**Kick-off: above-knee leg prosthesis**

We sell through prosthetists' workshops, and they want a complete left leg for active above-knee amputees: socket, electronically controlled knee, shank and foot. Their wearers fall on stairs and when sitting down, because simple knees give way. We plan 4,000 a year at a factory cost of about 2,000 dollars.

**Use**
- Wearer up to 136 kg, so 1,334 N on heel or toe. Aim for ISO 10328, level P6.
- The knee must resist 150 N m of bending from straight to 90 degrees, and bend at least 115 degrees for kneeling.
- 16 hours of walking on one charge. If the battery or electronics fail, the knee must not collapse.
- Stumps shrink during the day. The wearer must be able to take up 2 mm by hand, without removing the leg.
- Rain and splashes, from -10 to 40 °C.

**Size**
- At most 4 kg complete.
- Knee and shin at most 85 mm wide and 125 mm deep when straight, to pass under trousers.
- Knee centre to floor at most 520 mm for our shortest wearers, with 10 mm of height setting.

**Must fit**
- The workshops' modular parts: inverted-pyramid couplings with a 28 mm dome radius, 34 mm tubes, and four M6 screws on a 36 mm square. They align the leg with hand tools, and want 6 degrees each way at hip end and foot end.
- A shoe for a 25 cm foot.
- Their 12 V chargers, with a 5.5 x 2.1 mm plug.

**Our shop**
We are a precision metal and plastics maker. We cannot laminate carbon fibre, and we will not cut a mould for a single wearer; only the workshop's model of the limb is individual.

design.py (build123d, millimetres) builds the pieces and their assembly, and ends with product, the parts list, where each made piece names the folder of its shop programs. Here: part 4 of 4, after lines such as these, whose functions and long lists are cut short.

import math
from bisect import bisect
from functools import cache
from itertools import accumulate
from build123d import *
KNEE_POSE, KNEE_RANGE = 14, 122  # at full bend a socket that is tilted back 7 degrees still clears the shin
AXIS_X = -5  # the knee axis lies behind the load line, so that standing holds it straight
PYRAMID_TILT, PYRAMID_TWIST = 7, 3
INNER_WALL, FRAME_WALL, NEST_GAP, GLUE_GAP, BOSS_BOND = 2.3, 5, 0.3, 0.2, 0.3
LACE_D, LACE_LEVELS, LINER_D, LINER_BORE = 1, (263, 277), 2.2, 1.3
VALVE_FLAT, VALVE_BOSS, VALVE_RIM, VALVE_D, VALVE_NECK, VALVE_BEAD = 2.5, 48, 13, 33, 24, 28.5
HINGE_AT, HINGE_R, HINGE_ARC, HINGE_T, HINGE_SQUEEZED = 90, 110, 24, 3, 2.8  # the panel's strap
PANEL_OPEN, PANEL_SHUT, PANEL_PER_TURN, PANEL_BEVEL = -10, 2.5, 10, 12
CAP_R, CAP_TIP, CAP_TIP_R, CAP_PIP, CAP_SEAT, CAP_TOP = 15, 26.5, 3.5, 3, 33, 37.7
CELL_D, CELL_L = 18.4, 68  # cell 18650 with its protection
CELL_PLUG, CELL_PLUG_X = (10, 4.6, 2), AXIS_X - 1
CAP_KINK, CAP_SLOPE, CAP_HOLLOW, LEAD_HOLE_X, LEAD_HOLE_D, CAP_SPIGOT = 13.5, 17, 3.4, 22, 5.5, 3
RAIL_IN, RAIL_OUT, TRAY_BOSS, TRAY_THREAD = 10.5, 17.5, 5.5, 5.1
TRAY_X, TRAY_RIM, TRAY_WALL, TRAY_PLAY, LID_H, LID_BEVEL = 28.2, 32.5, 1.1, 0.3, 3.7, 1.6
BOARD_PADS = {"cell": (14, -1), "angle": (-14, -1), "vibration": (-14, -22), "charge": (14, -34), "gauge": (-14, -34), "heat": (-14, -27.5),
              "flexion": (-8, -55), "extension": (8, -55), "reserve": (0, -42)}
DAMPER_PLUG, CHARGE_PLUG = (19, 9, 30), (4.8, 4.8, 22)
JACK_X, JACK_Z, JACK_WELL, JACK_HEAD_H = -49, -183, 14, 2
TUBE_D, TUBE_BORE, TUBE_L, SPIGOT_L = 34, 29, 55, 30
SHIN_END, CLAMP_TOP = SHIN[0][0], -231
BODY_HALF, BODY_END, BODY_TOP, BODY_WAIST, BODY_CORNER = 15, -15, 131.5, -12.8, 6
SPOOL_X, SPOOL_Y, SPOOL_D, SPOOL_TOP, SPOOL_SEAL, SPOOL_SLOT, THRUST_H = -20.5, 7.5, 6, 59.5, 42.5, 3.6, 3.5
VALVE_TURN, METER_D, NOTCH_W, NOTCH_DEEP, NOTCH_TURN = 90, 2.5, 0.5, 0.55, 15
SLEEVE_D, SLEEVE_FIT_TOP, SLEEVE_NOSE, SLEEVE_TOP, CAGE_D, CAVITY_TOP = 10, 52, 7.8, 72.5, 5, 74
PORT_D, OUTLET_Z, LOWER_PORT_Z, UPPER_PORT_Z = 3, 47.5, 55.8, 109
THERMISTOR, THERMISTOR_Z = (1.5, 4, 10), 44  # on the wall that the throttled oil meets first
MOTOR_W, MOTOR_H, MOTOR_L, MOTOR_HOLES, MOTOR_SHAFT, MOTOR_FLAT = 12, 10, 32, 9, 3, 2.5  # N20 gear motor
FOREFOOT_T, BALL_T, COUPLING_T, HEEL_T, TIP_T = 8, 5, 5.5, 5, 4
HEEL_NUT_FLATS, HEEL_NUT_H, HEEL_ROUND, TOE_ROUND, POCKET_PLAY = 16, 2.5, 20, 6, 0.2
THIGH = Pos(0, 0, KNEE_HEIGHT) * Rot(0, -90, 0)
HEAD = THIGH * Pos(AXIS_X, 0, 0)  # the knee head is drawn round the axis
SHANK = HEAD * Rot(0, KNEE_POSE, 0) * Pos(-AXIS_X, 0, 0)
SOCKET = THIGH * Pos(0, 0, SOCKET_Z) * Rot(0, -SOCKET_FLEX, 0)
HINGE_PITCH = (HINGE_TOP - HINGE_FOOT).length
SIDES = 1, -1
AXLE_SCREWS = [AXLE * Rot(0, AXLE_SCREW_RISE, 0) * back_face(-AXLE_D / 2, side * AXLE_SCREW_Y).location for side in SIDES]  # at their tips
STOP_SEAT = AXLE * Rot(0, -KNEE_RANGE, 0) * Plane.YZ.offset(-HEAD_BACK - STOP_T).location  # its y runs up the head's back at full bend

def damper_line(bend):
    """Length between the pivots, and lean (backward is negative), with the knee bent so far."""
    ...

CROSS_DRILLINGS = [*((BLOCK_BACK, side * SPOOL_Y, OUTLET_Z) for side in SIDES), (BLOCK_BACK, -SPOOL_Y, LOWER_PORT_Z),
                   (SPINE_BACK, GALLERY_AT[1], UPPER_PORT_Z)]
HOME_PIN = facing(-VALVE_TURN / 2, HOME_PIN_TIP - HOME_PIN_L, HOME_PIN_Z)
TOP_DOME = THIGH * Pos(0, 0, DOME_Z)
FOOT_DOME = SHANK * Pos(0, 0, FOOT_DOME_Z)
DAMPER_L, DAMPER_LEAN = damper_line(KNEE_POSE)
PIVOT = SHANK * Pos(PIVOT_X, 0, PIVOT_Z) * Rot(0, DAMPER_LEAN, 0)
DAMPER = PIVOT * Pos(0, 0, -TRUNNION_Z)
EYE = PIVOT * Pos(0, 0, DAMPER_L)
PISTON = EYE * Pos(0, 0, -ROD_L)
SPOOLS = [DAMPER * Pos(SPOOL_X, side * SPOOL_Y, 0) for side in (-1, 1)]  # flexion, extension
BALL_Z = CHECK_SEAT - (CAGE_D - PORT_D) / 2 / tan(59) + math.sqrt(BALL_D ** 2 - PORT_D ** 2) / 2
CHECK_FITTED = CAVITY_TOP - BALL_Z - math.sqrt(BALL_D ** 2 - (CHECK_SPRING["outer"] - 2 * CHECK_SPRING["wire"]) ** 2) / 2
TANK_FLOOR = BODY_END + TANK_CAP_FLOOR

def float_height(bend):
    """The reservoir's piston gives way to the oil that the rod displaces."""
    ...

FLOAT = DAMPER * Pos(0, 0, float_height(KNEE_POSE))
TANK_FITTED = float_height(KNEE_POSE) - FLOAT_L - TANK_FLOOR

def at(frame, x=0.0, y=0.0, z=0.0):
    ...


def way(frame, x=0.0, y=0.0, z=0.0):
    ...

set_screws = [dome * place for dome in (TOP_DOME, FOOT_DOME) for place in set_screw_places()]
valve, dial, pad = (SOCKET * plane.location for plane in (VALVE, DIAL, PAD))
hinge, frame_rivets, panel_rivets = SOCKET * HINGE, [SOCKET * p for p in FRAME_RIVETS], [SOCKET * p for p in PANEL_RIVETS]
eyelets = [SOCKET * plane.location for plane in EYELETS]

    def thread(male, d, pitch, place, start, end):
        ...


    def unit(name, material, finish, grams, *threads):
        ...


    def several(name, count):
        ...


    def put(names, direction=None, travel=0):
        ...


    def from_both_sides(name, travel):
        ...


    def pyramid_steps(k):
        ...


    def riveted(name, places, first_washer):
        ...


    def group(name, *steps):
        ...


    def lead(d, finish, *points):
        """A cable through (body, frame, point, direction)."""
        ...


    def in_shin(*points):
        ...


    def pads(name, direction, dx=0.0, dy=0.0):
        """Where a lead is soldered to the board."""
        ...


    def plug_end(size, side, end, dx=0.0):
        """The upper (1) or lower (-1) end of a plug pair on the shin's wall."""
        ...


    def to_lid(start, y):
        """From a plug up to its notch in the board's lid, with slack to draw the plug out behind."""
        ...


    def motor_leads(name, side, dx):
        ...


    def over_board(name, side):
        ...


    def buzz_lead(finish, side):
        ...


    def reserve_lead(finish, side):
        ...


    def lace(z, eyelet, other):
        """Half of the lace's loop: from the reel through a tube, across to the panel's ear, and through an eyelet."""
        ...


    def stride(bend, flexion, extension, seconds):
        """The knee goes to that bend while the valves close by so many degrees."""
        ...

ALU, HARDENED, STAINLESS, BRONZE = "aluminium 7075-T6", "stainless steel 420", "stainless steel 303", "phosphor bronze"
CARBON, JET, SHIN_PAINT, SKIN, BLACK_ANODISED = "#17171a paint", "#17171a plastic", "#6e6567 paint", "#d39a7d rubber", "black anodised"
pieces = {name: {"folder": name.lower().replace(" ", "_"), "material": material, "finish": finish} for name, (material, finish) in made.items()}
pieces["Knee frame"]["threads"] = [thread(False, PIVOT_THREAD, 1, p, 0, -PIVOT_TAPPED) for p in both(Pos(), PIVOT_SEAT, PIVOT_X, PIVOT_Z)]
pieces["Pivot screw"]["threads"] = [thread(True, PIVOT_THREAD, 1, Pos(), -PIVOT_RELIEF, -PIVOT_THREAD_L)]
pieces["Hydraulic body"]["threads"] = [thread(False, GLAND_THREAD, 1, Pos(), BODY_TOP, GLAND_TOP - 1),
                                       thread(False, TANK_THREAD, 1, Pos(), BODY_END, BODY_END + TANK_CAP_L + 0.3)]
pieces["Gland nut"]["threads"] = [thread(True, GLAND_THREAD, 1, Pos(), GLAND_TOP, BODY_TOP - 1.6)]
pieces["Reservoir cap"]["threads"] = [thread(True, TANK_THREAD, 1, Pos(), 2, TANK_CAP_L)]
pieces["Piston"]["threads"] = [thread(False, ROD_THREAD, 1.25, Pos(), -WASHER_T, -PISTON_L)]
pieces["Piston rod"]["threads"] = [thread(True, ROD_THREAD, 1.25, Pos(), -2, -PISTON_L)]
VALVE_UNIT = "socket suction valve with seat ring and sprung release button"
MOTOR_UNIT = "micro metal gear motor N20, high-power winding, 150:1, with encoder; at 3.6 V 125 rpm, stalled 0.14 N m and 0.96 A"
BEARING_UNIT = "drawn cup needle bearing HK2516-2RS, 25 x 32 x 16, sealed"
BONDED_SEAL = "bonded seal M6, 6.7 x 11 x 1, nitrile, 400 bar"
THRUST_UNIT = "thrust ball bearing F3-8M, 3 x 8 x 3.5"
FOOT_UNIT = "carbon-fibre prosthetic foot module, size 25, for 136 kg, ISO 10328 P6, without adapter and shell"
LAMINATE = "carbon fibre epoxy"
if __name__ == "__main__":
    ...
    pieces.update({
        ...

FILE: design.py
        "Suction valve": unit(VALVE_UNIT, "acetal (POM)", "#dedee6 plastic", 7, thread(True, 18, 1.5, Pos(), VALVE_RIM - 1, -INNER_WALL - 2)),
        "Valve button": unit(VALVE_UNIT, "acetal (POM)", "black plastic", 1),
        "Lower lace tube": unit("lace guide tube 2.2 x 1.3, polyurethane lined with PTFE, cut 171 long", "TPU", "black plastic", 0.5),
        "Upper lace tube": unit("lace guide tube 2.2 x 1.3, polyurethane lined with PTFE, cut 175 long", "TPU", "black plastic", 0.5),
        "Eyelet": unit("rolled eyelet 4 x 0.5 x 6, polished", "stainless steel", "stainless steel", 0.35),
        "Frame rivet": unit("tubular rivet 6 x 0.5 x 12, DIN 7340, stainless steel, grips 8.7", "stainless steel", "stainless steel", 1),
        "Panel rivet": unit("tubular rivet 6 x 0.5 x 12, DIN 7340, steel, grips 8.6", "zinc steel", "zinc steel", 1),
        "Rivet washer": {"bought": "ISO7089 M6", "finish": "zinc steel"},
        "Adapter screw": {"bought": "ISO10642 M6x18", "finish": "stainless steel"},  # with a dry nylon patch
        # 15 N m, with threadlocker; as on every such receiver, the fitter takes a 14 or 16 mm screw on the side that a steep tilt opens
        "Set screw": {"bought": "ISO4026 M8x12", "finish": "zinc steel"},
        "Pyramid pin": unit("slotted spring pin ISO 8752 6 x 35, heavy duty, martensitic stainless, 26.04 kN", HARDENED, "stainless steel", 4.6),
        "Angle scale": unit("absolute magnetic scale tape 6 x 1, two nonius tracks, self-adhesive", "ferrite-filled plastic", "black plastic", 1),
        "Angle reader": unit("absolute magnetic encoder read head, SSI, potted, 3 V 15 mA", "epoxy", "black plastic", 2),
        "Bearing cup": unit(BEARING_UNIT, "case-hardened sheet steel", "bright steel", 18),
        "Bearing needles": unit(BEARING_UNIT, "bearing steel 100Cr6 needles in a steel cage", "bright steel", 9),
        "Axle screw": {"bought": "ISO4026 M4x5", "finish": "stainless steel"},
        "Cell": unit("lithium-ion cell 18650, 3.6 V 2.6 Ah, with protection, thermistor and a three-core lead at one end", "steel", "blue plastic", 46),
        "Cell plug": unit("wire-to-wire connector pair, 3 ways at 1.2 mm, keyed, 3 A", "PBT-GF30", "white plastic", 0.2),
        "Damper plug": unit("sealed wire-to-wire connector pair, 18 ways, keyed and latched, IP67, 2 A", "PBT-GF30", "black plastic", 5.5),
        "Charge plug": unit("sealed wire-to-wire connector pair, 2 ways, keyed and latched, IP67, 2 A", "PBT-GF30", "black plastic", 0.7),
        "Reserve capacitor": unit("flat supercapacitor 470 mF 5.5 V, 45 milliohm, 21 x 14 x 3.5", "aluminium", "aluminium", 1.5),
        "Sound membrane": unit("waterproof acoustic vent 8 mm on a self-adhesive polyester ring, IP67", "PET", "white plastic", 0.03),
        "Tray screw": {"bought": "TAPPING 2.9x19", "finish": "stainless steel"},
        "Board screw": {"bought": "TAPPING 2.2x6.5"},
        "Vibration motor": unit("coin vibration motor 10 x 3, 3 V 70 mA", "steel", "steel", 1),
        "Charge socket": {"bought": "JACK 5.5x2.1"},
        "Clamp screw": {"bought": "ISO4762 M5x20", "finish": "zinc steel"},  # class 12.9, zinc flake
        "Clamp washer": {"bought": "ISO7089 M5", "finish": "zinc steel"},  # 300 HV
        "Pivot bush": unit("wrapped composite bush 10 x 12 x 6", "mild steel strip with sintered bronze and PTFE lining", "tin-plated steel", 1.5),
        "Eye bush": unit("wrapped composite bush 8 x 10 x 10", "mild steel strip with sintered bronze and PTFE lining", "tin-plated steel", 2.1),
        "Strain gauge": unit("strain gauge, full bridge 1 kilohm, 3 V, encapsulated", "polyimide", "#b87a2a plastic", 0.2),
        "Damper thermistor": unit("NTC thermistor 10 kilohm, flat surface probe, sealed, to 125 C", "epoxy", "black plastic", 0.1),
        "Screw plug": {"bought": "ISO7380 M6x6", "finish": "stainless steel"},
        "Plug seal ring": unit(BONDED_SEAL, "zinc steel", "zinc steel", 0.32),
        "Plug seal lip": unit(BONDED_SEAL, "rubber NBR", "black rubber", 0.023),
        "Port expander": unit("ball expander 4 x 4 for sealing a drilling, 450 bar", "stainless steel", "stainless steel", 0.35),
        "Gallery expander": unit("ball expander 5 x 5.5 for sealing a drilling, 450 bar", "stainless steel", "stainless steel", 0.75),
        "Relief valve": unit("press-in pressure relief insert 5.5 mm, opens at 200 bar", "stainless steel", "stainless steel", 1.8),
        "Home pin": {"bought": "ISO2338 2x6"},
        "Piston seal": unit("double-acting piston seal for a 25 mm bore, PTFE-faced, 400 bar", "rubber NBR", "brown rubber", 0.5),
        "Check ball": {"bought": "BALL 4"},
        "Rod seal": unit("U-cup for a 10 mm rod in an 18 mm groove, 400 bar", "TPU", "blue rubber", 0.8),
        "Wiper ring": {"bought": "ORING 9.5x1.5", "material": "rubber NBR"},
        "Bore ring": {"bought": "ORING 21.5x2", "material": "rubber NBR"},
        "Reservoir ring": {"bought": "ORING 16.5x2", "material": "rubber NBR"},
        "Spool ring": {"bought": "ORING 4.2x1", "material": "rubber NBR"},
        "Thrust bearing": unit(THRUST_UNIT, "steel", "steel", 0.6),
        "Thrust race": unit(THRUST_UNIT, "steel", "steel", 0.3),
        "Bracket screw": {"bought": "ISO4762 M2.5x8", "finish": "stainless steel"},
        "Valve motor": unit(MOTOR_UNIT, "steel", "zinc steel", 10.5, *(thread(False, 1.6, 0.35, Pos(s * MOTOR_HOLES / 2, 0), 0, -1.5) for s in SIDES)),
        "Motor shaft": unit(MOTOR_UNIT, "steel", "steel", 1.5),
        "Motor screw": {"bought": "ISO4762 M1.6x3"},
        **{f"{name} spring": unit(FOOT_UNIT, LAMINATE, CARBON, grams) for name, grams in (("Forefoot", 119), ("Coupling", 61), ("Heel", 31), ("Base", 49))},
        **{name: unit(FOOT_UNIT, "TPU", "grey rubber", grams) for name, grams in (("Toe cap", 7), ("Heel cap", 16), ("Ball pad", 11), ("Arch pad", 8))},
        "Heel screw": unit(FOOT_UNIT, "stainless steel", "stainless steel", 3.8, thread(True, 6, 1, Pos(), -4, -12)),
        "Heel nut": unit(FOOT_UNIT, "stainless steel", "stainless steel", 5.5, thread(False, 6, 1, Pos(), HEEL_T - 0.5, -HEEL_NUT_H)),
        "Foot washer": {"bought": "ISO7089 M8", "finish": "blackened steel"},
        "Foot bolt": {"bought": "ISO4017 M8x30", "finish": "blackened steel"},
    })
    pieces["Frame rivet"]["set"] = pieces["Panel rivet"]["set"] = pieces["Eyelet"]["set"] = True

    up, down, back = way(DAMPER, z=1), way(DAMPER, z=-1), way(DAMPER, x=-1)
    hipward, footward, forward, rearward = way(SHANK, z=1), way(SHANK, z=-1), way(SHANK, x=1), way(SHANK, x=-1)
    strokes, leans = zip(*(damper_line(bend) for bend in range(KNEE_RANGE + 1)))
    valves = "flexion", "extension"
    laced = [360 * swing / PANEL_PER_TURN for swing in (PANEL_OPEN, PANEL_SHUT)]
    BACKED_OFF = 4 * 360
    foot_module = ["Forefoot spring-1", "Coupling spring-1", "Heel spring-1", "Base spring-1", "Toe cap-1", "Heel cap-1", "Ball pad-1", "Arch pad-1",
                   *several("Heel screw", 2), *several("Heel nut", 2)]

    def pyramid(name, on, moves, dome, first, gripped):
        # All four screws hold the setting, and a fitter moves only one opposed pair at a time
        tilt = [-PYRAMID_TILT, PYRAMID_TILT]
        return {"name": name, "type": "ball", "on": on, "moves": moves, "at": at(dome), "axis": way(dome, z=1),
                "range": {"tilt": tilt, "lean": tilt, "turn": [-PYRAMID_TWIST, PYRAMID_TWIST]},
                "after": {f"set screw {first + k}": BACKED_OFF for k in range(4)}, "holds_by": [f"Set screw-{first}", gripped]}

    product = {
        "name": "Above-knee leg prosthesis with microprocessor knee",
        "yearly": 4000,  # knee, foot and socket fittings are made in series; only the two socket shells are formed to each wearer's limb
        "pieces": pieces,
        "stands": False,
        "mounted": ["Inner socket-1"],  # the wearer's thigh holds it by suction
        "bodies": {
            "socket": ["Inner socket-1", "Socket frame-1"],
            "dial": ["Dial knob-1"],
            "panel": ["Rear panel-1", "Pressure pad-1", *several("Eyelet", 2), *several("Panel rivet", 2), "Rivet washer-3", "Rivet washer-4"],
            "release button": ["Valve button-1"],
            "knee head": ["Knee head-1", "Pyramid-1", "Pyramid pin-1", "Angle scale-1", "Eye pin-1", *several("Bearing cup", 2),
                          *several("Bearing needles", 2)],
            "shank": ["Knee frame-1", "Axle-1", "Cell-1", "Top cover-1", "Board tray-1", "Control board-1", "Angle reader-1", "Vibration motor-1",
                      "Charge socket-1", "Charge cover-1", "Extension stop-1", "Board lid-1", "Reserve capacitor-1", "Cell plug-1", "Damper plug-1",
                      "Charge plug-1", "Sound membrane-1", "Light pipe-1", *several("Board screw", 4), *several("Clamp washer", 2),
                      *(c for n in ("Thrust washer", "Axle screw", "Axis cap", "Flexion stop", "Tray screw", "Pivot screw", "Clamp screw")
                        for c in several(n, 2))],
            "cylinder": ["Hydraulic body-1", "Strain gauge-1", "Gland-1", "Rod seal-1", "Gland nut-1", "Wiper ring-1", "Bore ring-1", "Reservoir spring-1",
                         "Reservoir cap-1", "Motor bracket-1", "Motor cover-1", "Screw plug-1", "Plug seal ring-1", "Plug seal lip-1", "Relief valve-1",
                         "Damper thermistor-1", "Gallery expander-1", *several("Port expander", len(CROSS_DRILLINGS)), *several("Motor screw", 4),
                         *(c for n in ("Pivot bush", "Valve sleeve", "Check spring", "Thrust bearing", "Bracket screw", "Valve motor") for c in several(n, 2))],
            "rod": ["Piston rod-1", "Piston-1", "Piston washer-1", "Piston seal-1", "Extension buffer-1", "Eye bush-1"],
            "reservoir": ["Reservoir piston-1", "Reservoir ring-1"],
            **{f"{name} spool": [f"{n}-{k}" for n in ("Valve spool", "Spool ring", "Home pin", "Thrust race", "Motor shaft")]
               for k, name in enumerate(valves, 1)},
            **{f"check ball {k}": [f"Check ball-{k}"] for k in (1, 2)},
            "tube": ["Tube-1", "Tube receiver-1"],
            "foot": ["Foot adapter-1", *foot_module, "Heel wedge-1", "Backing plate-1", "Foot shell-1", "Foot sole-1", "Pyramid-2", "Pyramid pin-2",
                     *several("Foot washer", 2), *several("Foot bolt", 2)],
            **{f"set screw {k}": [f"Set screw-{k}"] for k in range(1, 9)},
        },
        "joins": [
            *([copy, "Socket frame-1", "glue"] for copy in ("Lower lace tube-1", "Upper lace tube-1", "Dial boss-1", "Valve collar-1")),
            ["Dial base-1", "Dial boss-1", "glue"], ["Pressure pad-1", "Rear panel-1", "glue"], *([copy, "Rear panel-1", "stake"] for copy in several("Eyelet", 2)),
            *([rivet, held, "stake"] for name, wall in (("Frame rivet", "Socket frame-1"), ("Panel rivet", "Rear panel-1"))
              for rivet in several(name, 2) for held in (wall, "Panel hinge-1")),
            ["Angle scale-1", "Knee head-1", "glue"], ["Eye pin-1", "Knee head-1", "press"], ["Eye bush-1", "Piston rod-1", "press"],
            ["Angle reader-1", "Board tray-1", "glue"], ["Vibration motor-1", "Board lid-1", "glue"], ["Strain gauge-1", "Hydraulic body-1", "glue"],
            ["Charge cover-1", "Charge socket-1", "press"], ["Charge cover-1", "Knee frame-1", "snap"], ["Tube-1", "Tube receiver-1", "glue"],
            ["Anchor plate-1", "Socket frame-1", "glue"], ["Extension buffer-1", "Piston rod-1", "press"],
            ["Axis cap-1", "Axle-1", "glue"], ["Axis cap-2", "Axle-1", "glue"],  # bedded in a soft sealant, and prised off to change the cell
            ["Heel wedge-1", "Heel spring-1", "glue"],  # double-sided tape, so that the fitter can change it
            ["Toe cap-1", "Base spring-1", "glue"], ["Heel cap-1", "Base spring-1", "glue"],
            ["Toe cap-1", "Forefoot spring-1", "glue"], ["Heel cap-1", "Heel spring-1", "glue"],
            ["Ball pad-1", "Base spring-1", "glue"], ["Arch pad-1", "Base spring-1", "glue"], ["Foot sole-1", "Foot shell-1", "glue"],
            ["Board lid-1", "Board tray-1", "glue"], ["Reserve capacitor-1", "Board lid-1", "glue"], ["Motor cover-1", "Motor bracket-1", "glue"],
            ["Sound membrane-1", "Board lid-1", "glue"], *([copy, "Knee frame-1", "glue"] for copy in ("Extension stop-1", *several("Flexion stop", 2))),
            ["Top cover-1", "Knee frame-1", "glue"],  # bedded in the same sealant as the caps
            ["Damper thermistor-1", "Hydraulic body-1", "glue"], ["Light pipe-1", "Top cover-1", "glue"],
            # Each plug pair lies on a pad of double-sided foam tape
            ["Cell plug-1", "Cell-1", "glue"], ["Damper plug-1", "Knee frame-1", "glue"], ["Charge plug-1", "Knee frame-1", "glue"],
            *(join for k, seat in enumerate(("Knee head-1", "Foot adapter-1"), 1)
              for join in ([f"Pyramid-{k}", seat, "press"], [f"Pyramid pin-{k}", seat, "press"], [f"Pyramid pin-{k}", f"Pyramid-{k}", "press"])),
            *([f"Bearing cup-{k}", "Knee head-1", "press"] for k in (1, 2)), *([f"Home pin-{k}", f"Valve spool-{k}", "press"] for k in (1, 2)),
            *([copy, "Hydraulic body-1", "press"] for copy in ("Relief valve-1", "Gallery expander-1", *several("Port expander", len(CROSS_DRILLINGS)),
                                                               *several("Pivot bush", 2), *several("Valve sleeve", 2))),
        ],
        "joints": [
            {"name": "dial", "type": "hinge", "on": "socket", "moves": "dial", "at": at(dial), "axis": way(dial, z=-1),
             "range": laced, "holds_by": ["Dial base-1", "Dial knob-1"]},
            {"name": "panel", "type": "hinge", "on": "socket", "moves": "panel", "at": at(hinge, HINGE_R + HINGE_T / 2, 0, HINGE_PITCH / 2),
             "axis": way(hinge, z=1), "range": [PANEL_OPEN, PANEL_SHUT], "flexes": "Panel hinge-1"},
            {"name": "release", "type": "slide", "on": "socket", "moves": "release button", "at": at(valve), "axis": way(valve, z=-1), "range": [0, 2],
             "holds_by": "hand"},  # the valve's own spring returns the button
            pyramid("socket alignment", "socket", "knee head", TOP_DOME, 1, "Pyramid-1"),
            # The hip swings the knee; what holds it is not the seal's friction but the oil that seal and valves shut in
            {"name": "knee", "type": "hinge", "on": "knee head", "moves": "shank", "at": at(HEAD), "axis": [0, 1, 0],
             "range": [-KNEE_POSE, KNEE_RANGE - KNEE_POSE], "holds_by": ["Piston seal-1", "Hydraulic body-1"], "lifted": True},
            {"name": "damper pivot", "type": "hinge", "on": "shank", "moves": "cylinder", "at": at(PIVOT), "axis": [0, 1, 0],
             "range": [min(leans) - DAMPER_LEAN, max(leans) - DAMPER_LEAN]},
            {"name": "stroke", "type": "slide", "on": "cylinder", "moves": "rod", "at": at(PISTON), "axis": up,
             "range": [min(strokes) - DAMPER_L, max(strokes) - DAMPER_L]},
            {"name": "reservoir", "type": "slide", "on": "cylinder", "moves": "reservoir", "at": at(FLOAT), "axis": up,
             "range": [float_height(bend) - float_height(KNEE_POSE) for bend in (strokes.index(min(strokes)), 0)], "holds_by": "load"},
            *({"name": f"{name} valve", "type": "hinge", "on": "cylinder", "moves": f"{name} spool", "at": at(spool, z=OUTLET_Z), "axis": up,
               "range": [0, VALVE_TURN]} for name, spool in zip(valves, SPOOLS)),
            *({"name": f"check valve {k}", "type": "slide", "on": "cylinder", "moves": f"check ball {k}", "at": at(spool, z=BALL_Z), "axis": up,
               "range": [0, 3], "holds_by": "load"} for k, spool in enumerate(SPOOLS, 1)),
            # The clamp's two screws, at 7 N m, squeeze with 14 kN; in use the tube enters 40 mm at least, and a longer one makes the leg taller
            {"name": "tube", "type": "turn-slide", "on": "shank", "moves": "tube", "at": at(SHANK, z=SHIN_END), "axis": footward,
             "range": {"slide": [0, TUBE_L], "turn": [-180, 180]}, "comes_out": True, "holds_by": ["Knee frame-1", "Tube-1"]},
            pyramid("foot alignment", "tube", "foot", FOOT_DOME, 5, "Pyramid-2"),
            *({"name": f"set screw {k}", "type": "screw", "on": "socket" if k < 5 else "tube", "moves": f"set screw {k}", "at": at(place),
               "axis": way(place, z=1), "pitch": 1.25, "range": [0, BACKED_OFF]} for k, place in enumerate(set_screws, 1)),
        ],
        "loops": [{"between": ["rod", "knee head"], "at": at(EYE), "axis": [0, 1, 0]}],
        # The reel winds 26 mm of each end of the lace in a turn, and the lace pulls 150 mm from the panel's hinge
        "couples": [{"follows": "panel", "drive": "dial", "ratio": PANEL_PER_TURN / 360, "cable": True}],
        "stops": [{"joint": "knee", "at": -KNEE_POSE, "between": ["Knee head-1", "Extension stop-1"]},
                  {"joint": "knee", "at": KNEE_RANGE - KNEE_POSE, "between": ["Knee head-1", "Flexion stop-1"]},
                  *({"joint": f"{name} valve", "at": end, "between": [f"Home pin-{k}", f"Valve sleeve-{k}"]}
                    for k, name in enumerate(valves, 1) for end in (0, VALVE_TURN))],
        "springs": [{"copy": "Reservoir spring-1", "from": ["cylinder", at(DAMPER, z=TANK_FLOOR)], "to": ["reservoir", at(DAMPER, z=TANK_FLOOR + TANK_FITTED)]},
                    *({"copy": f"Check spring-{k}", "from": ["cylinder", at(spool, z=CAVITY_TOP)],
                       "to": [f"check ball {k}", at(spool, z=CAVITY_TOP - CHECK_FITTED)]} for k, spool in enumerate(SPOOLS, 1))],
        # A balanced spool asks about 0.025 N m at any working pressure, most of it for its ring. Its ports close at 49 degrees and its notches at 75
        "drives": [{"joint": f"{name} valve", "by": [f"Valve motor-{k}", f"Motor shaft-{k}"], "rated": 0.05, "peak": 0.14, "speed": 750}
                   for k, name in enumerate(valves, 1)],
        # Rails: charge socket 12 V 0.2 A > step-down 5 V > charger 4.2 V 0.3 A > cell 3.6 V 2.6 Ah, fused at 2.5 A > regulator 3.0 V 0.1 A.
        # The cell's thermistor stops the charger. All leads are soldered to the board inside its sealed tray; their plugs lie where a finger reaches them:
        # the cell's under the left axis cap, the damper's and the charge socket's beside the damper. The socket's tags and the cell lead's hole are potted.
        # Valve motors (0.96 A stalled) and their encoders: two bridges DRV8837 on the cell, by two six-core ribbons.
        # Absolute angle reader: processor, four cores. Strain gauge: amplifier INA333, four cores. Vibration motor: transistor on the cell, two cores.
        # Damper thermistor: a divider on the processor's converter, two cores. The valves close further as the oil thins; from 70 C the knee
        # beeps and buzzes, and from 85 C it stays in stance resistance until it has cooled. The lamp shows charging and the radio link.
        # There is no stop button. At power-up and after a watchdog reset each spool is run against its pin's stop, which zeroes its count.
        # On a fault, a low cell or a lost cell the processor sets stance resistance, opens the extension valve and beeps:
        # the reserve capacitor behind the fuse holds 0.7 J for this, and both moves take 0.2 J.
        "cables": [
            lead(1.2, "red plastic", *in_shin(((AXIS_X - 7, CELL_L / 2, 0), (1, 0.5, 0)), ((CELL_PLUG_X, (CELL_L + CELL_PLUG[2]) / 2, 0), (1, 0, 0)))),
            # Its loop lets the plug be threaded out through the cheek before the tray is lowered
            lead(1.2, "red plastic", *in_shin(((CELL_PLUG_X + CELL_PLUG[0], (CELL_L + CELL_PLUG[2]) / 2, 0), (1, 0, 0)),
                                              ((AXIS_X + LEAD_HOLE_X - 4, CAP_SEAT + 0.3, 0), (1, -0.5, 0)), ((AXIS_X + LEAD_HOLE_X + 0.5, 27, 0), (0.2, -1, 0)),
                                              ((31, 22.5, -4), (1, 0, -1)), ((39, 16, -26), (0.4, -1, -0.3)), ((43, 10, -14), (0.2, 0, 1)),
                                              ((TRAY_RIM + LID_H + 1, *BOARD_PADS["cell"]), (-1, 0, 0))), pads("cell", (0, 0, -1))),
            *motor_leads("flexion", -1, -5),
            *motor_leads("extension", 1, 0),
            lead(1, "white plastic", ("cylinder", PIVOT, (BODY_HALF + 1, 0, 18), (1, 0, 1)),
                 *in_shin(((15, -14, -160), (-0.2, -1, 1)), ((5, -24, -140), (-0.5, -0.2, 1)), (plug_end(DAMPER_PLUG, -1, -1, 5), (0, 0, 1)))),
            lead(1, "white plastic", *to_lid(plug_end(DAMPER_PLUG, -1, 1, 5), -0.6), *over_board("gauge", -1)),
            lead(0.8, "yellow plastic", ("cylinder", DAMPER, (BODY_HALF + 1, 0, THERMISTOR_Z - THERMISTOR[2] / 2), (0.3, 0, -1)),
                 *in_shin(((15, -9, -163), (0, -1, 0)), ((13, -17, -152), (-0.2, -0.7, 1)), ((6, -23, -136), (-0.5, -0.3, 1)),
                          (plug_end(DAMPER_PLUG, -1, -1, 7.5), (0, 0, 1)))),
            lead(0.8, "yellow plastic", *to_lid(plug_end(DAMPER_PLUG, -1, 1, 7.5), -2), *over_board("heat", -1)),
            lead(1.2, "red plastic", *in_shin(((JACK_X + 11, 3.25, JACK_Z), (0, 1, 0)), ((-34, 17, -182), (1, 1, 0.2)), ((-18, 23, -160), (0.5, 0.1, 1)),
                                              (plug_end(CHARGE_PLUG, 1, -1), (0, 0, 1)))),
            lead(1.2, "red plastic", *to_lid(plug_end(CHARGE_PLUG, 1, 1), 1), *over_board("charge", 1)),
            lead(1, "grey plastic", *in_shin(((TRAY_X - 2, -RAIL_OUT, -1), (0, -1, 0)), ((32, -22.5, -1), (1, 0, 0)), ((41, -17.5, -1), (0, 1, 0)),
                                             ((TRAY_RIM + LID_H + 1, *BOARD_PADS["angle"]), (-1, 0, 0))), pads("angle", (0, 0, -1))),
            buzz_lead("red plastic", 1),
            buzz_lead("blue plastic", -1),
            reserve_lead("red plastic", -1),
            reserve_lead("black plastic", 1),
            *map(lace, LACE_LEVELS, eyelets, eyelets[::-1]),
        ],
        "order": [
            group("gland", put("Gland-1"), put("Bore ring-1", down, 8), put("Rod seal-1", up, 8)),
            group("gland nut", put("Gland nut-1"), put("Wiper ring-1", up, 6)),
            group("piston", put("Piston-1"), put("Piston washer-1", up, 5)),
            group("rod", put("Piston rod-1"), put("@gland nut", down, 100), put("@gland", down, 90), put("Extension buffer-1", down, 20),
                  put("@piston", down, 15), put("Piston seal-1", down, 10), put("Eye bush-1", [0, 1, 0], 14)),
            group("reservoir", put("Reservoir piston-1"), put("Reservoir ring-1", up, 8)),
            *(group(f"spool {k}", put(f"Valve spool-{k}"), put(f"Spool ring-{k}", down, 15), put(f"Home pin-{k}", way(spool * HOME_PIN.location, z=1), 8))
              for k, spool in enumerate(SPOOLS, 1)),
            *(group(f"sleeve {k}", put(f"Valve sleeve-{k}"), put(f"Check ball-{k}", up, 15), put(f"Check spring-{k}", up, 15)) for k in (1, 2)),
            group("motors", put("Motor bracket-1"), *(put([f"Valve motor-{k}", f"Motor shaft-{k}"], down, 15) for k in (1, 2)),
                  put(several("Motor screw", 4), up, 10)),
            group("damper", put("Hydraulic body-1"), *from_both_sides("Pivot bush", 12), put(["Strain gauge-1", "Damper thermistor-1"], way(DAMPER, x=1), 5),
                  put(several("Port expander", len(CROSS_DRILLINGS)), back, 12), put("Gallery expander-1", up, 20), put("Relief valve-1", up, 100),
                  put("@sleeve 1", down, 95), put("@sleeve 2", down, 95), put("@spool 1", down, 80), put("@spool 2", down, 80),
                  *(put([f"Thrust bearing-{k}", f"Thrust race-{k}"], down, 50) for k in (1, 2)),
                  put("@motors", down, 60), put(several("Bracket screw", 2), down, 50), put("Motor cover-1", down, 45), put("@reservoir", down, 60),
                  put("@rod", up, 50),
                  put(["Plug seal ring-1", "Plug seal lip-1"], back, 5), put("Screw plug-1", back, 10),
                  put("Reservoir spring-1", down, 55), put("Reservoir cap-1", down, 12)),
            group("head", put("Knee head-1"), *pyramid_steps(1), put("Angle scale-1", way(THIGH, 0.5, 0, -0.87), 25),
                  *(put([f"Bearing cup-{k}", f"Bearing needles-{k}"], [0, side, 0], 20) for k, side in enumerate(SIDES, 1)),
                  put("@damper", way(THIGH, x=-1), 40), put("Eye pin-1", [0, 1, 0], 45), *from_both_sides("Thrust washer", 5)),
            group("lid", put("Board lid-1"), put(["Vibration motor-1", "Reserve capacitor-1"], rearward, 12), put("Sound membrane-1", forward, 5)),
            group("electronics", put("Board tray-1"), put("Angle reader-1", rearward, 35), put("Control board-1", forward, 30),
                  put(several("Board screw", 4), forward, 12), put("@lid", forward, 25)),
            group("cover", put("Top cover-1"), put("Light pipe-1", hipward, 25)),
            put("Knee frame-1"),
            put("Extension stop-1", hipward, 45),
            put("Charge socket-1", rearward, 20),
            put("Charge cover-1", rearward, 10),

            put(several("Flexion stop", 2), way(SHANK * STOP_SEAT, z=1), 50),
            put("@electronics", hipward, 110),
            put(several("Tray screw", 2), rearward, 25),
            put("@head", up, 250),
            put("Axle-1", [0, 1, 0], 75),
            put(several("Axle screw", 2), way(SHANK * AXLE_SCREWS[0], z=1), 12),
            *from_both_sides("Pivot screw", 22),
            put("@cover", hipward, 40),
            *({"put": [name], "path": [[0, -side * 4, 0], [20 * c for c in hipward], [70 * c for c in rearward]]}
              for name, side in (("Damper plug-1", -1), ("Charge plug-1", 1))),
            put("Axis cap-2", [0, -1, 0], 12),
            put("Cell-1", [0, 1, 0], 75),
            put("Cell plug-1", [0, 1, 0], 8),
            put("Axis cap-1", [0, 1, 0], 12),
            group("tube adapter", put("Tube receiver-1"), put("Tube-1", hipward, 20)),
            put("@tube adapter", footward, 60),
            put(several("Clamp washer", 2), [0, 1, 0], 25),
            put(several("Clamp screw", 2), [0, 1, 0], 35),
            group("springs", put(foot_module), put("Heel wedge-1", [0, 1, 0], 40)),
            group("shell", put("Foot shell-1"), put("Foot sole-1", footward, 20)),
            group("foot", put("Foot adapter-1"), *pyramid_steps(2), put("@springs", rearward, 30),
                  put("Backing plate-1", rearward, 15), put(several("Foot washer", 2), rearward, 10), put(several("Foot bolt", 2), rearward, 35),
                  put("@shell", way(SHANK, 1, 0, -0.5), 240)),
            put("@foot", footward, 25),
            *(put(f"Set screw-{k + 1}", way(set_screws[k], z=1), 15) for k in range(4, 8)),
            group("rear panel", put("Rear panel-1"), put("Panel hinge-1", way(hinge, x=-1), 10), *riveted("Panel rivet", panel_rivets, 3),
                  *(put(f"Eyelet-{k}", way(place, z=1), 8) for k, place in enumerate(eyelets, 1)), put("Pressure pad-1", way(pad, z=-1), 20)),
            group("socket", put("Socket frame-1"), put("Anchor plate-1", way(THIGH, z=1), 350),
                  put(several("Floor spacer", 4), way(THIGH, z=-1), 8), put("Socket adapter-1", way(THIGH, z=-1), 15),
                  put(several("Adapter screw", 4), way(THIGH, z=-1), 25), put("Valve collar-1", way(valve, z=1), 20),
                  *({"put": [f"{level} lace tube-1"], "in_place": "threaded"} for level in ("Lower", "Upper")), put("Dial boss-1", way(dial, z=1), 15),
                  put(["Dial base-1", "Dial knob-1"], way(dial, z=1), 15),
                  put("@rear panel", way(pad, z=1), 40), *riveted("Frame rivet", frame_rivets, 1),
                  put("Inner socket-1", way(SOCKET, z=1), 340), put("Valve gasket-1", way(valve, z=-1), 10), put("Valve seat-1", way(valve, z=-1), 25),
                  put("Valve ring-1", way(valve, z=1), 15), put(["Suction valve-1", "Valve button-1"], way(valve, z=1), 25)),
            put("@socket", way(THIGH, z=1), 25),
            *(put(f"Set screw-{k + 1}", way(set_screws[k], z=1), 15) for k in range(4)),
        ],
        "show": [
            {"move": {"dial": -360}, "seconds": 0.4},
            {"move": {"dial": laced[1]}, "seconds": 0.6},
            *[stride(0, 62, 40, 0.3), stride(18, 62, 30, 0.3), stride(4, 5, 35, 0.3), stride(65, 25, 0, 0.45), stride(12, 62, 20, 0.35)] * 2,
            stride(KNEE_RANGE, 55, 0, 1.3),
            stride(KNEE_POSE, 90, 0, 1),
        ],
        "carries": [{"on": ["Base spring-1"], "newtons": 1334, "way": hipward}],  # a wearer of 136 kg
        "spec": {
            "grams": 3900,
            "volts": 3.6, "run_hours": 16,
            "loads": [{"joint": "knee", "newton_metres": 150}, {"in": "Hydraulic body-1", "bar": 185},
                      *({"on": f"{end} cap-1", "newtons": 1334, "way": hipward} for end in ("Heel", "Toe"))],
            "flows": [{"of": "oil", "bar": 185, "in": at(spool, SPOOL_D / 2 + 0.5, 0, LOWER_PORT_Z), "out": at(DAMPER, -6, 0, OUTLET_Z - 1),
                       "open": {f"{name} valve": 0}, "shut": {f"{name} valve": VALVE_TURN}, "bore": METER_D - 0.5} for name, spool in zip(valves, SPOOLS)],
        },
    }
